# Pneumatic cylinder with rod lock

**Who needs it**
- Machine builders who push, pull and lift fixtures with air. If the supply fails, the load must stay where it is.
- The lock holds a standing load. It is not a safety brake.

**Performance**
- Stroke: 50 mm, a standard length.
- At 6 bar: push at least 1,000 N, pull at least 850 N.
- Supply up to 8 bar, proof pressure 12 bar.
- Moves 40 kg at up to 400 mm/s in any direction and lands softly at both ends. The fitter sets this from outside.
- Without air, holds 1,200 N both ways, anywhere in the stroke.
- Free play of the locked rod: at most 0.1 mm.
- The lock opens at 5 bar or less, once the controls have balanced the load.
- A fitter can free the lock without air, using a hand tool.

**Must fit**
- ISO 15552 mounting pattern for 50 bore at both ends: four M8 on a 46.5 mm square, for screws entering 16 mm; pilot 40 d11.
- Rod end: M16x1.5.
- Main air ports: G1/4 (ISO 228).
- Position switches that slide in from the end: 6.2 mm round body, 5.2 mm neck.

**Limits**
- Space with the rod in and without air fittings: 75 x 100 mm in section, 340 mm long.
- Mass: at most 3 kg.
- Dusty indoor plant, -10 to 60 °C, filtered air.

**Making it**
- 6,000 a year, by a maker of pneumatic components.
- Dedicated tools only for shapes that repeat at this volume.
- Assembly by hand at a bench.

The designer's answer:

**Bore and body**

The thrust and the mounting pattern settle the bore. A 40 bore gives 754 N at 6 bar, which is too little. A 50 bore pushes π/4 x 50² x 0.6 = 1,178 N. With a 20 mm rod it pulls 990 N. The 46.5 square and the 40 pilot also belong to this bore.

For the body I weigh a round tube with tie rods against an extruded profile. Tie rods would need separate clamps for the switches. An extrusion in 6063-T6 gives me the tube, four screw lobes and four switch slots in one section, and 6,000 a year justifies its die. The bore is honed. The wall is thinnest behind the side ribs, at 2.2 mm. At 12 bar its hoop stress is about 1.2 x 25 / 2.2 = 14 MPa.

The barrel is 94 long. Two 6 mm spigots, a 28 mm piston and two 2 mm bumpers leave 50 mm of stroke.

The screws that close the barrel want the same four corners as the customer's mounting screws. So I use M8 screws with long heads that carry a female M8 thread. They are cold headed in 23MnB4, class 8.8, and reach 16.5 mm into the lobes, because aluminium threads need that length. The heads end 0.5 mm below the cover's face, so the machine clamps the cover and not the heads.

**Landing 40 kg**

The worst case is a downward stroke at 8 bar. Over the last 20 mm the air adds 1,571 N x 0.02 m = 31 J, the weight 8 J and the motion 3 J. A rubber stop alone would have to take all of that, so I trap air. A 24 mm boss on each side of the piston enters a lip seal in the cover and shuts the main exhaust. The ring that is left has 1,511 mm² and sweeps 30 cm³, so the mean pressure is 42 J / 30 cm³ = 14 bar. I allow for a peak of about 22 bar, an estimate still to be tested. That puts 25 MPa in the barrel wall.

The trapped air leaves past a needle with a fine M5x0.5 thread, four turns from shut to fully open. A pressed-in retainer keeps it from being screwed out under pressure. On reversal the seal's lip lifts, and grooves in the TPU bumper let the air reach the whole piston.

Pocket, port, needle and screw holes make the covers complicated. Milling 12,000 of them from solid would waste most of the metal, so they are die cast in A380 and machined on their fits. Three sides have 1° of draft. The port side has none, because fittings seal on it. Pockets cored from the outer face thin the heavy places. The front cover is the rear one's mirror image, with a nose added for bush and rod seal.

**Holding the rod with little force**

A plain friction clamp needs 1,200 / 0.10 = 12,000 N of normal force if the friction drops to 0.10. Even a ring-shaped piston of 50 mm round the rod gives only 825 N at 5 bar to open it, so it would need a 15-fold lever or wedge. A toothed rod would hold only at its teeth and would cut the rod seal.

I let the load make its own grip. A shoe is threaded on the rod and its heel rests in a socket 29 mm from the rod's axis. The load tilts the shoe until two lands in its bore jam, with outer edges 3.4 mm apart. It cannot slip once the friction exceeds 3.4 / (2 x 29) = 0.06. Each land then carries at least 1,200 x 29 / 3.4 = 10.2 kN. The shoes are therefore 42CrMo4, investment cast, hardened and ground, and the rod is induction hardened and hard chromed. One shoe holds each way. A spring of about 35 N between them only starts the grip.

To open the lock, air drives a 32 mm piston with a hollow cone over the shoes' toes. At 5 bar it has 402 N. The spring alone asks for about 55 N before friction. With 300 N left on the rod I estimate 260 N, to be tested. The cone is 35° a side, blunt enough for the toes to push it back when the air is vented. Full grip takes 5.2 mm of its 9 mm travel, and the rest is for tolerance and wear.

All of this sits in a cartridge across the rod. The air's thrust runs from piston through shoes, heel plug and tube, and closes inside the cartridge. The plug's flange surrounds the heels and passes the rod's load straight to the housing. The cartridge floats in its bore, lines itself up on the rod and is kept in by it. Its bore is 36 mm across. The wall to the long screws' holes beside it is 23.25 - 4.2 - 18 = 1.05 mm, and only 0.8 mm at the edge of their head seats. A 38 mm bore would break into those seats. Whether the thin edge bears the screws' preload must be calculated before their torque is set.

A release bolt in the M5 air port pushes the piston in by hand. An air fitting replaces it in service.

Housing and front plate are cut from one 6061-T6 extrusion with flutes that let the switches pass. Cap, heel plug, pistons, needles and release bolt are turned. The heel plug is also ground on flange and socket, and after plating it is sorted by size, as the shoes are. Seals, bushes, wear ring, magnets, piston bolt, plate screws, rod nut and vent filter are bought.

**Assembly**

1. Fit bush, seals and needles to the covers, and press in the retainers.
2. Dress the piston and bolt it to the rod with threadlocker.
3. Screw the barrel to the rear cover, slide in the piston, and add the front cover.
4. Pick a heel plug that suits the housing's bore, and shoes that suit the plug. Load the cartridge on a dummy rod, fit heel plug and release bolt, then draw the dummy rod out.
5. Slide the cartridge into the housing and screw on the plate with its bush and wiper.
6. Pass the released lock over the rod. Four long screws go into the heads of the front cover's screws.
7. Leak test and pull test every unit.

**Check against the brief**

- Stroke: met, 50 mm.
- Thrust: met, 1,178 N push and 990 N pull; a tenth off for seal friction leaves 1,060 N and 891 N.
- Pressure: the barrel wall's 14 MPa at 12 bar is far below the 170 MPa or so at which 6063-T6 yields. The die-cast covers, which also take the cushion's 22 bar, still need a stress sum; the proof test is still to be done.
- Speed: lifting 40 kg takes 392 N of the pull. At 400 mm/s the air passes the 8 mm passage at 16 m/s; to be timed.
- Soft landing: to be tested at 8 bar, downward.
- Holding 1,200 N: designed for 1,400 N; to be confirmed by pull test, once the lands' pressure on the chrome has been worked out.
- Free play: 0.09 mm by calculation, too close to 0.1 mm to call met. The tolerances of wear ring and bush have yet to be added; to be measured on a locked rod. A reversed load also tilts the rod: wear ring and plate bush, as drawn, leave it 0.08 mm each, 155 mm apart with the rod out, and at the shoe's 29 mm arm that adds 29 x 2 x 0.08 / 155 = 0.03 mm. With plain turned fits, 0.04 mm at the heel and 0.08 mm at the flange, that would make 0.15 mm and miss the need by half. So heel plugs and shoes are ground and sorted, and flange and heel each have at most 0.02 mm of play. At 60 °C the aluminium housing outgrows the steel flange by another 0.02 mm, which gives 0.02 + 0.02 + 0.03 + 0.02 = 0.09 mm. Whether the cartridge still lines itself up on the rod has to be tested, above all at -10 °C, where the flange's play shrinks below 0.01 mm. A flange with under 0.013 mm at 20 °C would bind there, so the sorting needs a lower limit too. The rod also gives elastically, by an estimated 0.5 mm at 1,400 N. This lock holds a load, not an exact position; whether that will do is a question for the buyer.
- Opening at 5 bar: to be tested. The load must be balanced first.
- Release by hand: met with the load supported, 11¼ turns of the bolt. With a load left on the rod it is to be tested.
- Mounting: pattern, pilots, rod thread and ports are met. The M8 thread starts 5 mm below the face, under the key socket, so a screw entering 16 mm engages 11 mm. Shorter screws are a risk. The front pilot stands 10 mm high, against 4 mm at the rear, so the machine's locating hole must be that deep, which the buyer hasn't confirmed yet.
- Switches: met, four slots of 6.4 mm with a 5.4 mm mouth, open to the ends.
- Space: met, 65 x 89.3 x 307 mm with the release bolt in, against 75 x 100 x 340 mm.
- Mass: met, about 2.7 kg of 3 kg by volume.
- Temperature and dust: seals in NBR and TPU, a wiper and a vent filter; to be tested.

Other weak spots: the rod's shoulder stands 25 mm out, 12 short of ISO 15552, so a swap for a plain cylinder needs an adapter. The cover's hub stays thick for a die casting and may be porous, hence the leak test on every unit. One slot in the cover is only 2 mm wide, and the die blade that forms it will wear.

design.py (build123d, millimetres) builds the pieces and their assembly, and ends with product, the parts list, where each made piece names the folder of its shop programs. Its other words: bodies: what moves as one, the first standing still; joins: how the copies of a body hold; joints: a tree, each at 0 in the pose drawn; holds_by: the pair that keeps a setting, or hand, or load; stops: copies that meet at the end of a range; followers: pushed along until they touch; springs: their two ends; order: each copy with the way it comes from, and how far; show: about six seconds of the product at work; stands: false if it is held, hung or bolted down; mounted: what a wall, door or bench holds; comes_out: pulls right out; yearly: how many are made in a year; spec: the ratings, loads, sizes and flows of such a product. Part 1 of 2:

FILE: design.py
"""Double-acting profile air cylinder, 50 bore x 50 stroke, with a spring-set rod lock.

The lock is a cartridge that floats in a cross bore and is kept there by the rod. A spring spreads the toes of
its two shoes; these rock on their heels and jam on the rod, one for each way. Air in the cap drives a
piston's hollow cone over the toes and frees the rod. As delivered, the release bolt stands in the cap's
air port and holds that piston in; a fitting takes its place.
Turned profiles are lists of (diameter, z).
"""
from functools import cache
from math import cos, pi, radians, sqrt, tan

from build123d import *


# Standard faces: ISO 15552 mountings and rod end, ISO 228 G1/4 ports
BORE, STROKE, ROD = 50, 50, 20
SQUARE, BOLT_SQUARE, MOUNT_THREAD, MOUNT_PITCH, MOUNT_DEPTH = 65, 46.5, 8, 1.25, 17
PILOT, PILOT_D, COVER_PILOT_L = 40, 39.9, 4  # 40 d11
TIP_D, TIP_PITCH, TIP_L = 16, 1.5, 32
PORT_D, PORT_PITCH, PORT_DEPTH, PORT_MOUTH = 13.16, 1.337, 12.5, 13.8
HALF = SQUARE / 2
EDGE = 0.3

# Outline of covers, lock housing and front plate
CORNER_R, RIB_HALF, FLUTE_EDGE = 8, 9.3, 17
FLUTE_FLOOR, FLUTE_FROM, FLUTE_TO, FLUTE_R = 24.5, 8, 14.9, 3.3  # clears the sensor slot all round

# Barrel
BARREL_L, TUBE_D, LOBE_D = 94, 55, 12
RIB_X, RIB_LINE_Y, WEB_X, LIP_X, LIP_Y = 32, 5.3, 26, 30, 16.5
SLOT_X, SLOT_Y, SLOT_D, SLOT_MOUTH = 28, 12, 6.4, 5.4  # sensor slots
RIB_VOID_X, RIB_VOID = 28.8, (3.2, 13)
LOBE_TAP = 19  # M8, as strong as the mounting screws that hang on it
LEAD_IN_D, LEAD_IN_L = 51, 1.2
LABEL_W, LABEL_H, LABEL_T = 16, 40, 0.15

# Covers: z runs outward from the barrel's end
COVER_L, PORT_X, PORT_Z, NEEDLE_X, NEEDLE_Z = 31, -7.5, 15.5, 10, 9
COVER_EDGE = 0.5
DRAFT = 1  # on three sides; the port face stays square, as the fittings seal on it
CORE_DRAFT, CAST_FILLET = 2, 0.6
SPIGOT_D, SPIGOT_L = 49.9, 6
RING_GROOVE = (47.6, -4, -2)  # diameter, from, to
CUSHION_GROOVE = (32, -4, 1)
POCKET_D, POCKET_END = 27, 32.5  # its rim backs the cushion seal close to the boss
POCKET_MOUTH = 29.5  # leaves the seal's lip room to lift
PORT_CORE, PORT_CORE_L, PASSAGE_D, PASSAGE_L = 11.8, 15, 8, 28
BLEED_D, BLEED_Y = 2, -17
HEAD_HOLE, SCREW_HOLE, SCREW_SEAT = 13.5, 8.4, 6.5
HUB_D, SKIN, SCREW_BOSS_D, FLUTE_WALL_D, CAST_RIB, CORING_R = 41.2, 2.5, 16.4, 10.8, 2.5, 1.6
CORING_L, CORING_OVER_PORT, CORING_OVER_NEEDLE, PAD_RIB_X = 24, 7, 15, -1
SPIGOT_CORING = (35.5, 44.5, 4)  # inner and outer diameter, floor
PAD_CORES = [(20, 3.4, 225, 35, 7), (20, 3.4, 276, 5, 9), (26.45, 2, 233, 45, 6)]  # radius, width, angle, arc, depth
PAD_PIN_AT, PAD_PIN_D, PAD_PIN_L = (3.2, -25), 3.2, 6  # between port and needle
NOSE_D, NOSE_L, ROD_HOLE = 32, 25, 20.6
BUSH_D, BUSH_L = 23, 15  # ISO 3547 wrapped bush, as pressed into its H7 seat
BUSH_LEAD, ROD_SEAL_GROOVE = 0.4, (26, 49, 53)

# Cushion needle: z runs outward from the port face
RETAINER_D, RETAINER_BORE, RETAINER_FUNNEL, RETAINER_T, RETAINER_Z, NEEDLE_MOUTH = 11, 6, 9.4, 3.8, -4, 11.4
NEEDLE_HEAD, NEEDLE_TOP, NEEDLE_KEY, NEEDLE_KEY_L = 5.6, -3, 3, 2.5
GLAND_D, GLAND_L, CHAMBER_D, CHAMBER_L, SEAT_D = 8, 10.5, 4.5, 19.5, 2.5
GLAND_MOUTH, GLAND_LEAD = 9.2, 60  # lead-in for the O-ring
NEEDLE_THREAD, NEEDLE_PITCH, NEEDLE_TAP, NEEDLE_TRAVEL = 5, 0.5, 16.5, 1  # travel each way
NEEDLE_GROOVE, NEEDLE_RELIEF = (5.6, -8, -6), (4.2, -10.5, -9)
NEEDLE_THREAD_END = -14.5
PRESS = 0.06  # interference of the knurled retainer

# Piston: z from its middle
PISTON_D, PISTON_HALF, BOSS_D, CUSHION_L = 49.4, 14, 24, 26
BUMPER_D, BUMPER_BORE, BUMPER_T = 35, 22.6, 2
SEAL_GROOVE, BAND_GROOVE, MAGNET_GROOVE = (42, 5, 9), (47, -10.2, 0), (38, -7.7, -2.5)
BAND_W, MAGNET_D, MAGNET_W = 10, 46.5, 5
WEB_HALF, BOLT_D, BOLT_L, BOLT_HOLE, BOLT_WELL = 12, 10, 40, 10.5, 17.5
CENTRE_SEAT_D, CENTRE_SEAT_L = 15, 1.6
BOSS_END = PISTON_HALF + BUMPER_T + CUSHION_L

# Lock housing and front plate
HOUSING_L, PLATE_T, FRONT_PILOT_L, CAP_Z = 85, 5, 10, 56.5
RECESS_L, HOUSING_HOLE, REGISTER_D, REGISTER_L = 26, 22, 47, 8
PLATE_SCREWS = [(x, y) for x in (-11, 11) for y in (-26.5, 26.5)]
PLATE_THREAD, PLATE_SCREW_L, PLATE_HOLE, PLATE_SINK = 4, 12, 4.5, 9.2  # ISO 10642
PLATE_TAP, PLATE_CORE, PLATE_CORE_L = 8.5, 3.3, 10.5
VENT_Z, AIR_THREAD, AIR_PITCH, AIR_CORE, VENT_TAP = 32, 5, 0.8, 4.2, 7  # M5 air ports
WIPER_GROOVE, WIPER_MOUTH = (28, 8.5, 12.5), 26
REGISTER_DEPTH = REGISTER_L + 0.3

# Upper shoe as it lies when shut on its mate, about the point where the cartridge's axis meets the rod.
# The load bears on the heel, 29 from the rod, and tightens lands whose outer edges lie 3.4 apart: even on these
# it locks itself from a friction of 3.4 / (2 x 29) = 0.06. At 1400 N the rod gives 0.5 and springs back.
FREE, GRIP, SPREAD = 0.2, 4, 7  # degrees open: held by the bolt, under full load, worn out
SHOE_T, LAND_Z, FREE_BORE, RELIEF_BORE, RELIEF_TILT = 11, 3.75, 20.06, 19.48, 10
SOCKET_D, SOCKET_FROM, SOCKET_END = 21, 27.5, 30.5
HEEL_D, HEEL_Y, HEEL_FROM, HEEL_TO = SOCKET_D - 0.02, 29, 26.5, 29.5  # a zone of a ball, ground and sorted
HEEL_STEP_Y, HEEL_STEP = 24, 0.6  # lets the idle shoe ride with the rod, so that the two never jam each other
TOE_Y, TOE_Z, TOE_R, TOE_ARC, EYE_D, EYE_HALF = -30, 5, 3, 60, 34, 12.5
SHOE_BACK = [(31.4, -HALF), (31.4, -14), (32.6, -10), (32.6, HALF)]  # clears the cap when fully spread
SPRING_Y, SPRING_SEAT_D, SPRING_SEAT_L, ROOT_R = -20, 13.5, 6.8, 0.5
SPRING_D, SPRING_WIRE, SPRING_COILS, SPRING_FREE = 13, 1.2, 7, 38  # 35 N locked, 45 N shut
SPRING_L = 2 * (SPRING_SEAT_L + (HEEL_Y - SPRING_Y - SPRING_D / 2) * tan(radians(FREE)))
PIVOT_Z = LAND_Z + HEEL_Y * tan(radians(GRIP / 2))
FREED, WORN = [Pos(0, HEEL_Y, PIVOT_Z) * Rot(-a, 0, 0) * Pos(0, -HEEL_Y, -PIVOT_Z) for a in (FREE, SPREAD)]

# Heel plug: z runs from the rod's axis to the back
PLUG_THREAD, PLUG_PITCH, PLUG_FROM, PLUG_SEAT, PLUG_TAP = 34, 1, 21, 28, 9
PLUG_MOUTH, PLUG_RELIEF = 29.5, (32.6, PLUG_SEAT - 2, PLUG_SEAT)
SPANNER_SPAN, SPANNER_HOLE, SPANNER_L = 28, 3, 3

# Cap, release piston and release bolt: z runs outward, the cap's from the port face
CROSS_BORE, CAP_D, CAP_H, CAP_SEAM = 36, 35.92, 15, (35.6, 6.3, 6.7)
CAP_BORE, CAP_BORE_L, CAP_WALL, CAP_ROD_HOLE, CAP_END = 32, 25.5, 5, 21, -HALF - PLUG_SEAT
RELEASE_D, RELEASE_L, CONE_L, CONE_ANGLE = CAP_BORE - 0.08, 15, 12.5, 35  # degrees a side
RELEASE_TRAVEL, OVERTRAVEL = 9, 0.28  # by the bolt, and further by air
HEX_AF, HEX_H, HEX_GAP = 10, 5, 0.8
COLLAR_D, RELEASE_RELIEF = 7, (3.9, -HEX_GAP - 1, -HEX_GAP)
RELEASE_BOLT_L = HEX_GAP + CAP_WALL + RELEASE_TRAVEL
RELEASE_GROOVE = (24, RELEASE_L - 5.5, RELEASE_L - 1.5)
MOUTH_OUT = HALF + CAP_H - CAP_WALL - RELEASE_TRAVEL - RELEASE_L

# M8 screws whose heads carry the M8 mounting threads
HEAD_D, HEAD_L, SHANK_D = 13, COVER_L - SCREW_SEAT - 0.5, 7.2
KEY_AF, KEY_L, MOUNT_CORE, MOUNT_CORE_L = 8, 4.5, 6.8, 19.5
COVER_SCREW, LOCK_SCREW = (23, 21), (81, 18)  # length, and that of the thread
LOCK_SEAT = COVER_L - SCREW_SEAT - PLATE_T

# Heights in the product, rod drawn in
Z_BARREL = COVER_PILOT_L + COVER_L
Z_FRONT = Z_BARREL + BARREL_L
Z_HOUSING = Z_FRONT + COVER_L
Z_LOCK = Z_HOUSING + CAP_Z
Z_PLATE = Z_HOUSING + HOUSING_L
Z_PISTON = Z_BARREL + SPIGOT_L + BUMPER_T + PISTON_HALF
Z_ROD = Z_PISTON + WEB_HALF

# Rod
ROD_D, CHROME = ROD - 0.05, 0.02  # ground size, and the plating on it
ROD_OUT, ROD_NECK_D, ROD_NECK_L, FLATS_AF, FLATS_L = 25, 19.4, 9, 17, 8  # the shoulder stands 12 short of ISO 15552
NUT_AF, NUT_T, NUT_GAP = 23, 8, 9
ROD_CORE, ROD_CORE_L, ROD_TAP = 8.5, 24, 19
SHOULDER = Z_PLATE + PLATE_T + ROD_OUT - Z_ROD
ROD_L = SHOULDER + TIP_L

CORNERS = [(x * BOLT_SQUARE / 2, y * BOLT_SQUARE / 2) for x, y in ((1, 1), (-1, 1), (-1, -1), (1, -1))]
STAND = (Align.CENTER, Align.CENTER, Align.MIN)
HANG = (Align.CENTER, Align.CENTER, Align.MAX)


def cone_d(z):
    """The release cone's diameter at z from its mouth; it touches the toes of the freed shoes."""
    a, toe = radians(CONE_ANGLE), (FREED * Pos(0, TOE_Y + TOE_R, TOE_Z)).position
    return 2 * (toe.Z + TOE_R / cos(a) - (toe.Y + MOUTH_OUT + z) * tan(a))


def heel_d(y):
    """The diameter of the heel's ball at y."""
    return sqrt(HEEL_D ** 2 - 4 * (y - HEEL_Y) ** 2)


def stub(d, root, end, bevel=0.5):
    """Profile of a pilot or spigot, from its chamfered end to its root."""
    return [(d - 2 * bevel, end), (d, end - bevel if end > root else end + bevel), (d, root)]


SPIGOT = stub(SPIGOT_D, 0, -SPIGOT_L)
COVER_PILOT = stub(PILOT_D, COVER_L, COVER_L + COVER_PILOT_L)
NOSE = stub(NOSE_D, COVER_L + COVER_PILOT_L, COVER_L + NOSE_L)
BUSH_SEAT = [(BUSH_D + 2 * BUSH_LEAD, POCKET_END - BUSH_LEAD), (BUSH_D, POCKET_END + BUSH_LEAD), (BUSH_D, POCKET_END + BUSH_L)]
REGISTER = stub(REGISTER_D - 0.04, 0, -REGISTER_L)
FRONT_PILOT = stub(PILOT_D, PLATE_T, PLATE_T + FRONT_PILOT_L)
ROD_END = [*stub(TIP_D, SHOULDER, ROD_L, 1.2), (ROD_NECK_D - 1, SHOULDER), (ROD_NECK_D, SHOULDER - 0.5),
           (ROD_NECK_D, SHOULDER - ROD_NECK_L), (ROD_D, SHOULDER - ROD_NECK_L - 1)]
PISTON_END = [(BOSS_D - 2, BOSS_END), (BOSS_D, BOSS_END - 4), (BOSS_D, PISTON_HALF), *stub(PISTON_D, 0, PISTON_HALF)]
NEEDLE_TIP = [(SEAT_D - 1, NEEDLE_TRAVEL - CHAMBER_L - 3), (SEAT_D + 0.5, NEEDLE_TRAVEL - CHAMBER_L + 1.5),
              (SEAT_D + 0.5, NEEDLE_THREAD_END), *stub(NEEDLE_THREAD, NEEDLE_RELIEF[2], NEEDLE_THREAD_END, 0.4),
              (GLAND_D - 0.1, NEEDLE_RELIEF[2]), (GLAND_D - 0.1, RETAINER_Z - NEEDLE_TRAVEL)]
NEEDLE_CROWN = stub(NEEDLE_HEAD, RETAINER_Z - NEEDLE_TRAVEL, NEEDLE_TOP, EDGE)
RETAINER = stub(RETAINER_D + PRESS, RETAINER_T, 0, EDGE)
HEEL_END = [(2 * PIVOT_Z, SOCKET_END), (heel_d(HEEL_TO), HEEL_TO)]
HEEL_NECK = [(heel_d(HEEL_FROM), HEEL_FROM), (heel_d(HEEL_FROM), HEEL_FROM - 1), (EYE_D, EYE_HALF)]
RELEASE_CONE = [(cone_d(z), z) for z in (0, CONE_L)]
CAP_TOP, CAP_TUBE = stub(CAP_D, 0, CAP_H, 0.7), stub(CAP_D, 0, CAP_END, 0.2)
CAP_INSIDE = [(PLUG_THREAD - PLUG_PITCH, CAP_END), (PLUG_THREAD - PLUG_PITCH, CAP_H - CAP_WALL - CAP_BORE_L - 2),
              (CAP_BORE, CAP_H - CAP_WALL - CAP_BORE_L), (CAP_BORE, CAP_H - CAP_WALL)]
PLUG_NECK, PLUG_FLANGE = stub(PLUG_THREAD, PLUG_SEAT, PLUG_FROM, 0.7), stub(CROSS_BORE - 0.02, PLUG_SEAT, HALF, EDGE)
PLUG_INSIDE = [(PLUG_MOUTH, PLUG_FROM), (SOCKET_D, SOCKET_FROM), (SOCKET_D, SOCKET_END)]
SCREW_HEAD = [*stub(HEAD_D, 0, HEAD_L, EDGE), (MOUNT_THREAD, 0), (SHANK_D, -0.8)]
RELEASE_SHANK = [*stub(AIR_THREAD, -HEX_GAP, -RELEASE_BOLT_L, 0.6), (COLLAR_D, -HEX_GAP), (COLLAR_D, 0)]


def section(profile):
    """The face inside a closed profile, to revolve about z."""
    with BuildSketch(Plane.XZ) as face:
        with BuildLine():
            Polyline([(d / 2, z) for d, z in profile], close=True)
        make_face()
    return face.sketch


def to_axis(profile):
    """The face between a profile and the axis."""
    return section([(0, profile[0][1]), *profile, (0, profile[-1][1])])


def band(d, start, end, other_d):
    """The section of a groove or plain ring between two diameters."""
    return section([(d, start), (other_d, start), (other_d, end), (d, end)])


def port_face(x, z):
    """A place on the face that carries the ports, z pointing out of it."""
    return Pos(x, -HALF, z) * Rot(90, 0, 0)


def body_outline(port_corner=CORNER_R):
    """Rounded square with two flutes a side, through which sensors slide into the barrel."""
    flute = [(HALF, RIB_HALF, 1.5), (FLUTE_FLOOR, FLUTE_FROM, FLUTE_R), (FLUTE_FLOOR, FLUTE_TO, FLUTE_R), (HALF, FLUTE_EDGE, 5.5)]
    side = [(HALF, -HALF, port_corner), *[(x, -y, r) for x, y, r in flute[::-1]], *flute, (HALF, HALF, CORNER_R)]
    with BuildSketch() as outline:
        Polygon((0, -HALF), *[(x, y) for x, y, r in side], (0, HALF), align=None)
        for x, y, r in side:
            if r:
                fillet(outline.vertices().sort_by_distance((x, y, 0))[0], r)
        mirror(about=Plane.YZ)
    return outline.sketch


def barrel_section(bore):
    """The extruded tube with four screw lobes and two sensor slots on each side."""
    with BuildSketch() as tube:
        Circle(TUBE_D / 2)
        for angle in (45, -45):
            SlotCenterToCenter(BOLT_SQUARE * 2 ** 0.5, LOBE_D, rotation=angle)
        fillet(tube.vertices().filter_by(lambda v: TUBE_D / 3 < abs(v.Y) < BOLT_SQUARE / 2 and abs(v.X) < LIP_Y), 1.5)
        Rectangle(2 * WEB_X, BOLT_SQUARE - LOBE_D / 2)
        RectangleRounded(2 * LIP_X, 2 * LIP_Y, 0.6)
        RectangleRounded(2 * RIB_X, 2 * RIB_HALF, 1)
        with GridLocations(2 * SLOT_X, 2 * SLOT_Y, 2, 2):
            Circle(SLOT_D / 2, mode=Mode.SUBTRACT)
        with GridLocations(2 * LIP_X, 2 * SLOT_Y, 2, 2):
            Rectangle(2 * (LIP_X - SLOT_X), SLOT_MOUTH, mode=Mode.SUBTRACT)
        with GridLocations(2 * RIB_X + 0.4, 2 * RIB_LINE_Y, 2, 2):
            Circle(0.6, mode=Mode.SUBTRACT)
        with GridLocations(2 * RIB_VOID_X, 0, 2, 1):
            RectangleRounded(*RIB_VOID, 1, mode=Mode.SUBTRACT)
        with Locations(CORNERS):
            Circle(MOUNT_CORE / 2, mode=Mode.SUBTRACT)
        Circle(bore / 2, mode=Mode.SUBTRACT)
    return tube.sketch


def make_barrel():
    with BuildPart() as barrel:
        extrude(barrel_section(BORE), BARREL_L)
        with Locations(Pos(), Pos(0, 0, BARREL_L) * Rot(180, 0, 0)):
            Cone(LEAD_IN_D / 2, BORE / 2, LEAD_IN_L, align=STAND, mode=Mode.SUBTRACT)
            with Locations(CORNERS):
                Cylinder(MOUNT_THREAD / 2, LOBE_TAP, align=STAND, mode=Mode.SUBTRACT)
    return barrel.part


def corings():
    """The pockets between a cover's hub, skin, screw bosses and ribs."""
    with BuildSketch() as pockets:
        Rectangle(SQUARE - 2 * SKIN, SQUARE - 2 * SKIN)
        with GridLocations(2 * SLOT_X, 2 * SLOT_Y, 2, 2):
            Circle(FLUTE_WALL_D / 2, mode=Mode.SUBTRACT)
        Circle(HUB_D / 2, mode=Mode.SUBTRACT)
        with Locations(CORNERS):
            Circle(SCREW_BOSS_D / 2, mode=Mode.SUBTRACT)
        for angle in (45, -45):
            Rectangle(2 * SQUARE, CAST_RIB, rotation=angle, mode=Mode.SUBTRACT)
        with Locations((PAD_RIB_X, -HALF)):
            Rectangle(CAST_RIB, SQUARE, mode=Mode.SUBTRACT)
        with GridLocations(SQUARE, SQUARE, 2, 2):
            Rectangle(SQUARE - 2 * WEB_X, SQUARE - 2 * SLOT_Y, mode=Mode.SUBTRACT)
        offset(amount=-CORING_R)
        offset(amount=CORING_R)
    return pockets.faces()


def cover_block(stock=0):
    """The drafted block of a cover, cored from its outer face; stock lies on both end faces."""
    neutral = Plane((0, 0, COVER_L), z_dir=(0, 0, -1))
    with BuildPart() as block:
        extrude(Pos(0, 0, -stock) * body_outline(0), COVER_L + 2 * stock)
        draft(block.faces().filter_by(Plane.XY, reverse=True).sort_by(Axis.Y)[1:], neutral, DRAFT)
        fillet(block.faces().sort_by(Axis.Y)[0].edges().filter_by(Axis.X, reverse=True), CORNER_R)
        for face in corings():
            x, y, _ = face.center()
            depth = CORING_L if y > -HUB_D / 4 else CORING_OVER_PORT if x < 0 else CORING_OVER_NEEDLE
            with BuildPart(mode=Mode.SUBTRACT) as pocket:
                extrude(Pos(0, 0, COVER_L + 1) * face, depth + 1, dir=(0, 0, -1))
                draft(pocket.faces().filter_by(Plane.XY, reverse=True), neutral, CORE_DRAFT)
                fillet(pocket.edges().group_by(Axis.Z)[0], CAST_FILLET)
        with BuildPart(mode=Mode.SUBTRACT) as pin:
            with BuildSketch(Plane.XY.offset(COVER_L - CORING_OVER_NEEDLE)), Locations(PAD_PIN_AT):
                Circle(PAD_PIN_D / 2)
            extrude(amount=-PAD_PIN_L, taper=CORE_DRAFT)
            fillet(pin.edges().group_by(Axis.Z)[0], CAST_FILLET)
    return block.part


def cored_section(inner, outer, floor):
    """The section of a round hollow that is cored from the barrel's side, with draft and a filleted floor."""
    mouth = -SPIGOT_L - 1
    lean = (floor - mouth) * tan(radians(CORE_DRAFT))
    with BuildSketch(Plane.XZ) as hollow:
        Polygon((inner / 2, mouth), (outer / 2, mouth), (outer / 2 - lean, floor),
                (inner / 2 + lean if inner else 0, floor), align=None)
        fillet([v for v in hollow.vertices().group_by(Axis.Y)[-1] if v.X > 1], CAST_FILLET)
    return hollow.sketch


def pad_core(radius, width, angle, arc, depth):
    """A curved slot, hidden by the barrel, that thins the pad round port and needle."""
    with BuildPart() as core:
        with BuildSketch(Plane.XY.offset(depth)):
            SlotArc(Edge.make_circle(radius, start_angle=angle, end_angle=angle + arc), width)
        extrude(amount=-depth - SPIGOT_L - 1)
        draft(core.faces().filter_by(Plane.XY, reverse=True), Plane.XY, CORE_DRAFT)
        fillet(core.edges().group_by(Axis.Z)[-1], CAST_FILLET)
    return core.part


@cache
def cover():
    """What both covers share: spigot, pilot, cushion pocket, port, needle seat and screw holes."""
    with BuildPart() as part:
        add(cover_block())
        for end, size in (0, EDGE), (-1, COVER_EDGE):
            chamfer(part.faces().sort_by(Axis.Z)[end].outer_wire().edges(), size)
        revolve(to_axis(SPIGOT))
        revolve(to_axis(COVER_PILOT))
        revolve(band(*RING_GROOVE, BORE), mode=Mode.SUBTRACT)
        revolve(cored_section(0, POCKET_D, POCKET_END), mode=Mode.SUBTRACT)
        revolve(cored_section(0, POCKET_MOUTH, 0), mode=Mode.SUBTRACT)
        revolve(cored_section(*SPIGOT_CORING), mode=Mode.SUBTRACT)
        add([pad_core(*sizes) for sizes in PAD_CORES], mode=Mode.SUBTRACT)
        revolve(band(*CUSHION_GROOVE, 0), mode=Mode.SUBTRACT)
        with Locations([(x, y, COVER_L) for x, y in CORNERS]):
            CounterBoreHole(SCREW_HOLE / 2, HEAD_HOLE / 2, COVER_L - SCREW_SEAT)
            CounterSinkHole(HEAD_HOLE / 2, HEAD_HOLE / 2 + EDGE, 1, 90)
        with Locations(port_face(PORT_X, PORT_Z)):
            CounterSinkHole(PORT_D / 2, PORT_MOUTH / 2, PORT_DEPTH, 90)
            for d, depth in (PORT_CORE, PORT_CORE_L), (PASSAGE_D, PASSAGE_L):
                Hole(d / 2, depth)
        with Locations(port_face(NEEDLE_X, NEEDLE_Z)):
            CounterSinkHole(RETAINER_D / 2, NEEDLE_MOUTH / 2, -RETAINER_Z, 90)
            with Locations((0, 0, RETAINER_Z)):
                CounterSinkHole(GLAND_D / 2, GLAND_MOUTH / 2, GLAND_L + RETAINER_Z, GLAND_LEAD)
            for d, depth in (NEEDLE_THREAD, NEEDLE_TAP), (CHAMBER_D, CHAMBER_L), (SEAT_D, PASSAGE_L):
                Hole(d / 2, depth)
        with Locations((NEEDLE_X, BLEED_Y, -SPIGOT_L)):  # leads the trapped air to the needle
            Cylinder(BLEED_D / 2, SPIGOT_L + NEEDLE_Z, align=STAND, mode=Mode.SUBTRACT)
    return part.part


def make_rear_cover():
    with BuildPart() as rear:
        add(cover())
        mirror(about=Plane.XY, mode=Mode.REPLACE)
    return rear.part


def make_front_cover():
    with BuildPart() as front:
        add(cover())
        revolve(to_axis(NOSE))
        Hole(ROD_HOLE / 2)
        revolve(to_axis(BUSH_SEAT), mode=Mode.SUBTRACT)
        revolve(band(*ROD_SEAL_GROOVE, 0), mode=Mode.SUBTRACT)
    return front.part


def make_needle():
    with BuildPart() as needle:
        revolve(to_axis(NEEDLE_TIP + NEEDLE_CROWN[::-1]))
        for groove in NEEDLE_GROOVE, NEEDLE_RELIEF:
            revolve(band(*groove, GLAND_D), mode=Mode.SUBTRACT)
        with BuildSketch(Plane.XY.offset(NEEDLE_TOP)):
            RegularPolygon(NEEDLE_KEY / 2, 6, major_radius=False)
        extrude(amount=-NEEDLE_KEY_L, mode=Mode.SUBTRACT)
    return needle.part


def make_retainer():
    with BuildPart() as retainer:
        revolve(to_axis(RETAINER))
        with Locations((0, 0, RETAINER_T)):
            CounterSinkHole(RETAINER_BORE / 2, RETAINER_FUNNEL / 2, counter_sink_angle=90)
    return retainer.part


def make_rod():
    with BuildPart() as rod:
        revolve(to_axis([*ROD_END, (ROD_D, 0.5), (ROD_D - 1, 0)]))
        with BuildSketch(Plane.XY.offset(SHOULDER)):
            Circle(ROD)
            Rectangle(FLATS_AF, FLATS_AF, mode=Mode.SUBTRACT)
        extrude(amount=-FLATS_L, mode=Mode.SUBTRACT)
        Hole(BOLT_D / 2, ROD_TAP)
        Hole(ROD_CORE / 2, ROD_CORE_L)
    return rod.part


def make_piston():
    with BuildPart() as piston:
        revolve(to_axis(PISTON_END))
        revolve(band(BUMPER_BORE, PISTON_HALF, PISTON_HALF + BUMPER_T, BOSS_D), mode=Mode.SUBTRACT)
        mirror(about=Plane.XY)
        for groove in SEAL_GROOVE, BAND_GROOVE, MAGNET_GROOVE:
            revolve(band(*groove, BORE), mode=Mode.SUBTRACT)
        with Locations((0, 0, BOSS_END)):
            CounterBoreHole(BOLT_HOLE / 2, ROD / 2, BOSS_END - WEB_HALF)
            Hole(CENTRE_SEAT_D / 2, BOSS_END - WEB_HALF + CENTRE_SEAT_L)
        with Locations((0, 0, -BOSS_END)):
            Hole(BOLT_WELL / 2, BOSS_END - WEB_HALF)
    return piston.part


def make_bumper():
    with BuildPart() as bumper:
        revolve(band(BUMPER_BORE, 0, BUMPER_T, BUMPER_D))
        with BuildSketch(Plane.XY.offset(BUMPER_T)):  # grooves let air reach the whole piston
            for angle in (45, -45):
                Rectangle(BORE, 3, rotation=angle)
        extrude(amount=-0.6, mode=Mode.SUBTRACT)
    return bumper.part


def make_lock_housing():
    with BuildPart() as housing:
        extrude(body_outline(), HOUSING_L)
        chamfer(housing.edges().filter_by(Axis.Z, reverse=True), EDGE)
        Hole(PILOT / 2, RECESS_L)
        with Locations((0, 0, HOUSING_L)):
            CounterBoreHole(HOUSING_HOLE / 2, REGISTER_D / 2, REGISTER_DEPTH)
            with Locations(CORNERS):
                CounterBoreHole(SCREW_HOLE / 2, HEAD_HOLE / 2, LOCK_SEAT)
            with Locations(PLATE_SCREWS):
                CounterBoreHole(PLATE_CORE / 2, PLATE_THREAD / 2, PLATE_TAP, PLATE_CORE_L)
        with Locations(port_face(0, CAP_Z)):
            Hole(CROSS_BORE / 2)
        with Locations(Rot(0, 0, 180) * port_face(0, VENT_Z)):
            CounterBoreHole(AIR_CORE / 2, AIR_THREAD / 2, VENT_TAP, HALF)
    return housing.part


def make_front_plate():
    with BuildPart() as plate:
        extrude(body_outline(), PLATE_T)
        chamfer(plate.edges().group_by(Axis.Z)[-1], EDGE)
        revolve(to_axis(FRONT_PILOT))
        revolve(to_axis(REGISTER))
        Hole(ROD_HOLE / 2)
        with Locations((0, 0, -REGISTER_L)):
            Hole(BUSH_D / 2, BUSH_L)
        revolve(band(*WIPER_GROOVE, 0), mode=Mode.SUBTRACT)
        with Locations((0, 0, WIPER_GROOVE[2])):
            Cylinder(WIPER_MOUTH / 2, FRONT_PILOT_L, align=STAND, mode=Mode.SUBTRACT)
        with Locations([(x, y, PLATE_T) for x, y in CORNERS]):
            CounterSinkHole(HEAD_HOLE / 2, HEAD_HOLE / 2 + EDGE, counter_sink_angle=90)
        with Locations([(x, y, PLATE_T) for x, y in PLATE_SCREWS]):
            CounterSinkHole(PLATE_HOLE / 2, PLATE_SINK / 2, counter_sink_angle=90)
    return plate.part


def shoe_body(heel_stock=0, face_stock=0):
    """Half a spindle with a round toe and a ball for a heel, flat on its back."""
    def grown(profile):
        return [(d / 2 + heel_stock, y + heel_stock) for d, y in profile]

    with BuildPart() as body:
        with BuildSketch():
            with BuildLine():
                toe = JernArc((TOE_Z, TOE_Y), (1, 0), TOE_R, TOE_ARC)
                back = Polyline(toe @ 1, (EYE_D / 2, -EYE_HALF), *grown(HEEL_NECK[::-1]))
                end = Polyline(toe @ 0, (0, TOE_Y), (0, SOCKET_END + heel_stock), *grown(HEEL_END))
                RadiusArc(end @ 1, back @ 1, HEEL_D / 2)
            make_face()
        revolve(axis=Axis.Y)
        revolve(WORN.inverse() * Rot(-90, 0, 90) * to_axis(SHOE_BACK), Axis.Y.located(WORN.inverse()), mode=Mode.INTERSECT)
        with Locations((0, 0, -face_stock)):
            Box(SQUARE, SQUARE, SHOE_T + face_stock, align=STAND, mode=Mode.INTERSECT)
    return body.part


def make_shoe():
    """Bored to clear the rod when shut and to fit it under load; a third bore eases the lands' outer edges."""
    with BuildPart() as shoe:
        add(shoe_body())
        Hole(FREE_BORE / 2)
        for d, tilt in (ROD_D, GRIP), (RELIEF_BORE, RELIEF_TILT):
            with Locations(Pos(0, 0, LAND_Z) * Rot(tilt, 0, 0)):
                Hole(d / 2)
        with BuildPart(mode=Mode.SUBTRACT) as recesses:
            with Locations((0, SPRING_Y)):
                Cylinder(SPRING_SEAT_D / 2, 2 * SPRING_SEAT_L)
            with Locations((0, HEEL_STEP_Y + HALF / 2)):
                Box(SQUARE, HALF, 2 * HEEL_STEP)
            fillet(recesses.edges().filter_by(Axis.Z, reverse=True), ROOT_R)
    return shoe.part


def make_lock_spring():
    return plain_ring(SPRING_D - 2 * SPRING_WIRE, SPRING_D, SPRING_L)


def make_release_piston():
    with BuildPart() as piston:
        revolve(to_axis([*stub(RELEASE_D, EDGE, RELEASE_L, EDGE), (RELEASE_D - 2 * EDGE, 0)]))
        revolve(band(*RELEASE_GROOVE, CAP_BORE), mode=Mode.SUBTRACT)
        revolve(to_axis(RELEASE_CONE), mode=Mode.SUBTRACT)
    return piston.part


def make_cap():
    """The cartridge's tube; its closed end stands out of the housing."""
    with BuildPart() as cap:
        revolve(to_axis(CAP_TOP[:-1] + CAP_TUBE[::-1]))
        revolve(band(*CAP_SEAM, CROSS_BORE), mode=Mode.SUBTRACT)
        revolve(to_axis(CAP_INSIDE), mode=Mode.SUBTRACT)
        Hole(AIR_THREAD / 2)  # M5 release port
        with Locations((0, 0, CAP_END)):
            Hole(PLUG_THREAD / 2, PLUG_TAP)
        with Locations(Pos(0, 0, -HALF) * Rot(90, 0, 0)):
            Hole(CAP_ROD_HOLE / 2)
    return cap.part


def make_heel_plug():
    """Closes the cartridge, and leads the load from the shoes' heels into the housing."""
    with BuildPart() as plug:
        revolve(to_axis(PLUG_NECK + PLUG_FLANGE[::-1]))
        revolve(band(*PLUG_RELIEF, CROSS_BORE), mode=Mode.SUBTRACT)
        revolve(to_axis(PLUG_INSIDE), mode=Mode.SUBTRACT)
        with Locations((0, 0, HALF)), GridLocations(SPANNER_SPAN, 0, 2, 1):
            Hole(SPANNER_HOLE / 2, SPANNER_L)
    return plug.part


def hexagon_bevels(across, height):
    """The profile that takes a hexagon's corners off at 30 degrees at both ends."""
    drop = across * 0.1 * tan(radians(30))
    return [(0.97 * across, 0), (1.17 * across, drop), (1.17 * across, height - drop), (0.97 * across, height)]


def hexagon(across, height):
    with BuildPart() as prism:
        with BuildSketch():
            RegularPolygon(across / 2, 6, major_radius=False)
        extrude(amount=height)
        revolve(to_axis(hexagon_bevels(across, height)), mode=Mode.INTERSECT)
    return prism.part


def make_release_bolt():
    with BuildPart() as bolt:
        add(hexagon(HEX_AF, HEX_H))
        revolve(to_axis(RELEASE_SHANK))
        revolve(band(*RELEASE_RELIEF, HEX_AF), mode=Mode.SUBTRACT)
    return bolt.part


def female_screw(length, thread_l):
    """A screw with a hexagon socket and the mounting thread in its head."""
    top, start = Plane.XY.offset(HEAD_L), thread_l - length
    with BuildPart() as screw:
        revolve(to_axis([*SCREW_HEAD, (SHANK_D, start), *stub(MOUNT_THREAD, start, -length)[::-1]]))
        with Locations(top):
            CounterBoreHole(MOUNT_CORE / 2, MOUNT_THREAD / 2, MOUNT_DEPTH, MOUNT_CORE_L)
        with BuildSketch(top):
            RegularPolygon(KEY_AF / 2 + 0.05, 6, major_radius=False)
        extrude(amount=-KEY_L, mode=Mode.SUBTRACT)
    return screw.part


def make_cover_screw():
    return female_screw(*COVER_SCREW)


def make_lock_screw():
    return female_screw(*LOCK_SCREW)


# Bought parts


def plain_ring(bore, outside, length, arc=360):
    with BuildPart() as ring:
        revolve(band(bore, 0, length, outside), revolution_arc=arc)
    return ring.part


def o_ring(bore, cord):
    with BuildPart() as ring:
        Torus((bore + cord) / 2, cord / 2)
    return ring.part


def lip_seal(bore, groove):
    """A U-ring about z = 0 with its lips downward, drawn a little into shaft and groove."""
    outside, h = groove[0], (groove[2] - groove[1]) / 2
    with BuildPart() as seal:
        revolve(section([(bore + 0.4, h), (bore - 0.9, 1 - h), (bore + 1.5, 0.4 - h), ((bore + outside) / 2, 0),
                         (outside - 1.5, 0.4 - h), (outside + 0.9, 1 - h), (outside - 0.4, h)]))
    return seal.part


def make_wiper():
    """Its foot snaps into the groove; its scraping lip ends level with the pilot."""
    (outside, foot, shoulder), top = WIPER_GROOVE, PLATE_T + FRONT_PILOT_L
    with BuildPart() as wiper:
        revolve(section([(ROD + 2, foot), (outside + 0.6, foot), (outside + 0.6, shoulder - 0.3), (WIPER_MOUTH - 0.2, shoulder - 0.3),
                         (WIPER_MOUTH - 0.2, top - 0.5), (ROD + 0.6, top), (ROD - 0.8, top - 0.3), (ROD + 2, shoulder - 0.5)]))
    return wiper.part


def make_piston_seal():
    with BuildPart() as seal:
        with BuildSketch(Plane.XZ), Locations(((BORE + SEAL_GROOVE[0]) / 4, 0)):
            SlotOverall(4.6, 3.2)
        revolve()
    return seal.part


def make_piston_bolt():
    with BuildPart() as bolt:
        revolve(to_axis(stub(16, 0, BOLT_D, 0.9) + stub(BOLT_D, 0, -BOLT_L, 0.6)[::-1]))
        with BuildSketch(Plane.XY.offset(BOLT_D)):
            RegularPolygon(4, 6, major_radius=False)
        extrude(amount=-5.5, mode=Mode.SUBTRACT)
    return bolt.part


def make_plate_screw():
    with BuildPart() as screw:
        revolve(to_axis([(2.24 * PLATE_THREAD, 0), *stub(PLATE_THREAD, -0.62 * PLATE_THREAD, -PLATE_SCREW_L, 0.4)[::-1]]))
        with BuildSketch():
            RegularPolygon(1.25, 6, major_radius=False)
        extrude(amount=-1.5, mode=Mode.SUBTRACT)
    return screw.part


def make_rod_nut():
    with BuildPart() as nut:
        add(hexagon(NUT_AF, NUT_T))
        Hole(TIP_D / 2)
    return nut.part


def make_vent_filter():
    with BuildPart() as vent:
        add(hexagon(8, 3.5))
        Cylinder(AIR_THREAD / 2, 4.5, align=HANG)
        Hole(1)
    return vent.part


def make_label():
    with BuildPart() as label:
        revolve(band(TUBE_D, -LABEL_H, LABEL_H, TUBE_D + 2 * LABEL_T))
        with BuildSketch(Plane.XZ):
            RectangleRounded(LABEL_W, LABEL_H, 1)
        extrude(amount=HALF, mode=Mode.INTERSECT)
    return label.part


def middle(groove):
    return Pos(0, 0, (groove[1] + groove[2]) / 2)

NEEDLE_HEIGHTS = (Z_BARREL - NEEDLE_Z, Z_FRONT + NEEDLE_Z)

if __name__ == "__main__":
    flip = Rot(0, 180, 0)
    at_barrel, at_front, at_plate = Pos(0, 0, Z_BARREL), Pos(0, 0, Z_FRONT), Pos(0, 0, Z_PLATE)
    at_piston, at_cap = Pos(0, 0, Z_PISTON), port_face(0, Z_LOCK)
    at_release = at_cap * Pos(0, 0, MOUTH_OUT - HALF)
    ends = [at_barrel * flip, at_front]
    needles = [port_face(NEEDLE_X, z) for z in NEEDLE_HEIGHTS]
    cover_screw, lock_screw, bush = make_cover_screw(), make_lock_screw(), plain_ring(ROD + 0.03, BUSH_D, BUSH_L)
    magnet = plain_ring(MAGNET_GROOVE[0], MAGNET_D, MAGNET_W, 179)
    wear_ring = plain_ring(BAND_GROOVE[0], BORE - 0.08, BAND_W, 357)
    release_seal = lip_seal(RELEASE_GROOVE[0], (CAP_BORE, *RELEASE_GROOVE[1:]))
    assembly = Compound(children=[
        at_barrel * make_rear_cover(),  # Rear cover-1
        at_barrel * make_barrel(),  # Barrel-1
        at_front * make_front_cover(),  # Front cover-1
        *[end * Pos(x, y, SCREW_SEAT) * cover_screw for end in ends for x, y in CORNERS],  # Cover screw
        *[end * middle(RING_GROOVE) * o_ring(47.5, 1.5) for end in ends],  # Cover O-ring
        *[end * middle(CUSHION_GROOVE) * lip_seal(BOSS_D, CUSHION_GROOVE) for end in ends],  # Cushion seal
        *[place * make_needle() for place in needles],  # Cushion needle
        *[place * middle(NEEDLE_GROOVE) * o_ring(5.5, 1.5) for place in needles],  # Needle O-ring
        *[place * Pos(0, 0, RETAINER_Z) * make_retainer() for place in needles],  # Needle retainer
        at_front * Pos(0, 0, POCKET_END) * bush,  # Bush-1
        at_front * middle(ROD_SEAL_GROOVE) * lip_seal(ROD, ROD_SEAL_GROOVE),  # Rod seal-1
        at_barrel * Pos(0, 0, BARREL_L / 2) * make_label(),  # Label-1
        at_piston * make_piston(),  # Piston-1
        at_piston * middle(SEAL_GROOVE) * make_piston_seal(),  # Piston seal-1
        at_piston * middle(BAND_GROOVE) * Pos(0, 0, -BAND_W / 2) * wear_ring,  # Wear ring-1
        *[at_piston * middle(MAGNET_GROOVE) * Pos(0, 0, -MAGNET_W / 2) * Rot(0, 0, a) * magnet for a in (0, 180)],  # Magnet
        *[at_piston * side * Pos(0, 0, PISTON_HALF) * make_bumper() for side in (flip, Pos())],  # Bumper
        at_piston * flip * Pos(0, 0, WEB_HALF) * make_piston_bolt(),  # Piston bolt-1
        Pos(0, 0, Z_ROD - CENTRE_SEAT_L / 2) * o_ring(10, 2),  # Centre O-ring-1
        Pos(0, 0, Z_ROD) * Rot(0, 0, 5) * make_rod(),  # Rod-1
        Pos(0, 0, Z_ROD + SHOULDER + NUT_GAP) * Rot(0, 0, -10) * make_rod_nut(),  # Rod nut-1
        Pos(0, 0, Z_HOUSING) * make_lock_housing(),  # Lock housing-1
        *[Pos(0, 0, Z_LOCK) * side * FREED * make_shoe() for side in (Pos(), flip)],  # Lock shoe
        Pos(0, SPRING_Y, Z_LOCK - SPRING_L / 2) * make_lock_spring(),  # Lock spring-1
        at_release * make_release_piston(),  # Release piston-1
        at_release * middle(RELEASE_GROOVE) * flip * release_seal,  # Release seal-1
        at_cap * make_cap(),  # Cap-1
        Pos(0, 0, Z_LOCK) * Rot(-90, 0, 0) * make_heel_plug(),  # Heel plug-1
        at_cap * Pos(0, 0, CAP_H + HEX_GAP) * Rot(0, 0, 8) * make_release_bolt(),  # Release bolt-1
        at_cap * Pos(0, 0, CAP_H + HEX_GAP / 2) * o_ring(6.5, 1),  # Bolt seal-1
        Rot(0, 0, 180) * port_face(0, Z_HOUSING + VENT_Z) * make_vent_filter(),  # Vent filter-1
        at_plate * make_front_plate(),  # Front plate-1
        at_plate * Pos(0, 0, -REGISTER_L) * bush,  # Bush-2
        at_plate * make_wiper(),  # Wiper-1
        *[at_plate * Pos(x, y, PLATE_T - 0.12) * make_plate_screw() for x, y in PLATE_SCREWS],  # Plate screw
        *[at_plate * Pos(x, y, -LOCK_SEAT) * lock_screw for x, y in CORNERS],  # Lock screw
    ])

UP, DOWN, FRONT, BACK = [0, 0, 1], [0, 0, -1], [0, -1, 0], [0, 1, 0]
BOLT_TURN = 360 * RELEASE_TRAVEL / AIR_PITCH
NEEDLE_TURN = 360 * NEEDLE_TRAVEL / NEEDLE_PITCH
WORK_BAR, MAX_BAR, RELEASE_BAR, HOLDING_N = 6, 10, 4, 1400
ENDS = [(1, "rear", "Rear cover-1", UP), (2, "front", "Front cover-1", DOWN)]
SHOES = [(1, "upper shoe", 1), (2, "lower shoe", -1)]


def made(folder, material, finish):
    return {"folder": folder, "material": material, "finish": finish}


def bought(name, material, finish, grams, **more):
    return {"bought": name, "material": material, "finish": finish, "grams": grams, **more}


def thread(male, d, pitch, start, end):
    return {"male": male, "d": d, "pitch": pitch, "from": start, "to": end}


def axial(male, d, pitch, start, end):
    return thread(male, d, pitch, [0, 0, start], [0, 0, end])


def cover_threads(side):
    return [thread(False, PORT_D, PORT_PITCH, [PORT_X, -HALF, side * PORT_Z], [PORT_X, PORT_DEPTH - HALF, side * PORT_Z]),
            thread(False, NEEDLE_THREAD, NEEDLE_PITCH, [NEEDLE_X, GLAND_L - HALF, side * NEEDLE_Z],
                   [NEEDLE_X, NEEDLE_TAP - HALF, side * NEEDLE_Z])]


def screw_threads(length, thread_l):
    return [axial(True, MOUNT_THREAD, MOUNT_PITCH, thread_l - length, -length),
            axial(False, MOUNT_THREAD, MOUNT_PITCH, HEAD_L, HEAD_L - MOUNT_DEPTH)]


def put(names, way, travel):
    return {"put": names.split(", "), "from": way, "travel": travel}


def four(name, first):
    return ", ".join(f"{name}-{first + n}" for n in range(4))


product = {
    "name": "Pneumatic cylinder with rod lock, 50 x 50",
    "yearly": 6000,
    "pieces": {
        "Rear cover": made("rear_cover", "aluminium A380", "#c4c0c4 paint") | {"threads": cover_threads(-1)},
        "Front cover": made("front_cover", "aluminium A380", "#c4c0c4 paint") | {"threads": cover_threads(1)},
        "Barrel": made("barrel", "aluminium 6063-T6", "anodised aluminium") | {"threads": [
            thread(False, MOUNT_THREAD, MOUNT_PITCH, [x, y, a], [x, y, b])
            for x, y in CORNERS for a, b in ((0, LOBE_TAP), (BARREL_L, BARREL_L - LOBE_TAP))]},
        "Cover screw": made("cover_screw", "bolt steel 23MnB4", "zinc steel") | {"threads": screw_threads(*COVER_SCREW)},
        "Lock screw": made("lock_screw", "bolt steel 23MnB4", "zinc steel") | {"threads": screw_threads(*LOCK_SCREW)},
        "Cushion needle": made("needle", "stainless steel 303", "stainless steel") | {"threads": [
            axial(True, NEEDLE_THREAD, NEEDLE_PITCH, NEEDLE_RELIEF[1], NEEDLE_THREAD_END)]},
        "Needle retainer": made("retainer", "free-cutting steel 11SMnPb30", "blackened steel"),
        "Piston": made("piston", "aluminium 6061-T6", "aluminium"),
        "Bumper": made("bumper", "TPU", "#d8c9a0 plastic"),
        "Rod": made("rod", "hardened shaft steel", "chrome") | {"threads": [
            axial(True, TIP_D, TIP_PITCH, SHOULDER, ROD_L), axial(False, BOLT_D, 1.5, 0, ROD_TAP)]},
        "Lock housing": made("lock_housing", "aluminium 6061-T6", "anodised aluminium") | {"threads": [
            thread(False, AIR_THREAD, AIR_PITCH, [0, HALF, VENT_Z], [0, HALF - VENT_TAP, VENT_Z])]},
        "Front plate": made("front_plate", "aluminium 6061-T6", "anodised aluminium"),
        "Lock shoe": made("shoe", "alloy steel 42CrMo4", "steel"),
        "Lock spring": made("lock_spring", "spring steel", "blackened steel"),
        "Release piston": made("release_piston", "case-hardening steel 16MnCr5", "blackened steel"),
        "Cap": made("cap", "aluminium 6061-T6", "anodised aluminium") | {"threads": [
            axial(False, PLUG_THREAD, PLUG_PITCH, CAP_END, CAP_END + PLUG_TAP),
            axial(False, AIR_THREAD, AIR_PITCH, CAP_H, CAP_H - CAP_WALL)]},
        "Heel plug": made("heel_plug", "steel C45", "zinc steel") | {"threads": [
            axial(True, PLUG_THREAD, PLUG_PITCH, PLUG_RELIEF[1], PLUG_FROM)]},
        "Release bolt": made("release_bolt", "stainless steel 303", "stainless steel") | {"threads": [
            axial(True, AIR_THREAD, AIR_PITCH, RELEASE_RELIEF[1], -RELEASE_BOLT_L)]},
        "Piston bolt": {"bought": "ISO4762 M10x40"},
        "Plate screw": {"bought": "ISO10642 M4x12"},
        "Cover O-ring": {"bought": "ORING 47.5x1.5", "material": "rubber NBR"},
        "Needle O-ring": {"bought": "ORING 5.5x1.5", "material": "rubber NBR"},
        "Centre O-ring": {"bought": "ORING 10x2", "material": "rubber NBR"},
        "Bolt seal": {"bought": "ORING 6.5x1", "material": "rubber NBR"},
        "Piston seal": bought("NBR double-acting piston seal 50 x 42 x 3.2", "rubber NBR", "black rubber", 2),
        "Release seal": bought("NBR pneumatic piston lip seal 32 x 24 x 3.6", "rubber NBR", "black rubber", 1),
        "Cushion seal": bought("TPU cushion seal 24 x 32 x 4.6", "TPU", "#d8c9a0 plastic", 1.5),
        "Rod seal": bought("TPU rod lip seal 20 x 26 x 3.6", "TPU", "#2f6f9f plastic", 0.8),
        "Wiper": bought("TPU rod wiper 20 x 28 x 4/6.5", "TPU", "black rubber", 1.6),
        "Wear ring": bought("split acetal guide ring 50 x 47 x 10", "acetal (POM)", "white plastic", 3, flexible=True),
        "Magnet": bought("bonded ferrite magnet, half ring 46.5 x 38 x 5", "ferrite magnet", "dark grey plastic", 5),
        "Bush": bought("steel-backed PTFE bush 20 x 23 x 15", "steel", "bronze", 11),
        "Rod nut": bought("piston rod nut M16x1.5, 23 across flats", "steel", "chrome", 16,
                          threads=[axial(False, TIP_D, TIP_PITCH, 0, NUT_T)]),
        "Vent filter": bought("sintered bronze vent filter M5", "brass", "brass", 2,
                              threads=[axial(True, AIR_THREAD, AIR_PITCH, 0, -4.5)]),
        "Label": bought("self-adhesive film label 16 x 40", "PET", "white plastic", 0.1),
    },
    "bodies": {
        "frame": ["Rear cover-1"],
        "rod": ["Rod-1", "Piston-1", "Piston bolt-1", "Centre O-ring-1", "Piston seal-1", "Wear ring-1",
                "Magnet-1", "Magnet-2", "Bumper-1", "Bumper-2"],
        "rod nut": ["Rod nut-1"],
        "release bolt": ["Release bolt-1", "Bolt seal-1"],
        "release piston": ["Release piston-1", "Release seal-1"],
        **{name: [f"Lock shoe-{n}"] for n, name, _ in SHOES},
        **{f"{end} needle": [f"Cushion needle-{n}", f"Needle O-ring-{n}"] for n, end, _, _ in ENDS},
    },
    "joins": [["Bush-1", "Front cover-1", "press"], ["Bush-2", "Front plate-1", "press"],
              ["Label-1", "Barrel-1", "glue"],
              ["Piston bolt-1", "Rod-1", "glue"], ["Heel plug-1", "Cap-1", "glue"],  # threadlocker on the threads
              *[[f"Needle retainer-{n}", host, "press"] for n, _, host, _ in ENDS]],
    "joints": [
        # Air moves the rod, the shoes hold it once vented, and when free it can also spin
        {"name": "stroke", "type": "slide", "on": "frame", "moves": "rod", "at": [0, 0, Z_PISTON], "axis": UP,
         "range": [0, STROKE], "holds_by": "load"},
        {"name": "rod nut", "type": "screw", "on": "rod", "moves": "rod nut", "at": [0, 0, Z_ROD + SHOULDER], "axis": UP,
         "pitch": TIP_PITCH, "range": [360 * z / TIP_PITCH for z in (TIP_PITCH - NUT_GAP, TIP_L - NUT_GAP)], "comes_out": True},
        {"name": "release bolt", "type": "screw", "on": "frame", "moves": "release bolt", "at": [0, -HALF - CAP_H, Z_LOCK],
         "axis": FRONT, "pitch": AIR_PITCH, "range": [0, 360 * RELEASE_BOLT_L / AIR_PITCH], "comes_out": True},
        # The shoes grip when the piston is 3.7 out, 5.2 under full load; the rest of its range is kept for wear
        {"name": "release", "type": "slide", "on": "frame", "moves": "release piston", "at": [0, -HALF, Z_LOCK],
         "axis": FRONT, "range": [-OVERTRAVEL, RELEASE_TRAVEL]},
        # The shoes have no pin: they are threaded on the rod and rock on their heels in the socket
        *[{"name": name, "type": "hinge", "on": "frame", "moves": name, "at": [0, HEEL_Y, Z_LOCK + side * PIVOT_Z],
           "axis": [-side, 0, 0], "range": [-FREE, GRIP - FREE]} for _, name, side in SHOES],
        *[{"name": f"{end} needle", "type": "screw", "on": "frame", "moves": f"{end} needle",
           "at": [NEEDLE_X, -HALF, NEEDLE_HEIGHTS[n - 1]], "axis": FRONT, "pitch": NEEDLE_PITCH,
           "range": [-NEEDLE_TURN, NEEDLE_TURN], "holds_by": [f"Needle O-ring-{n}", host]} for n, end, host, _ in ENDS],
    ],
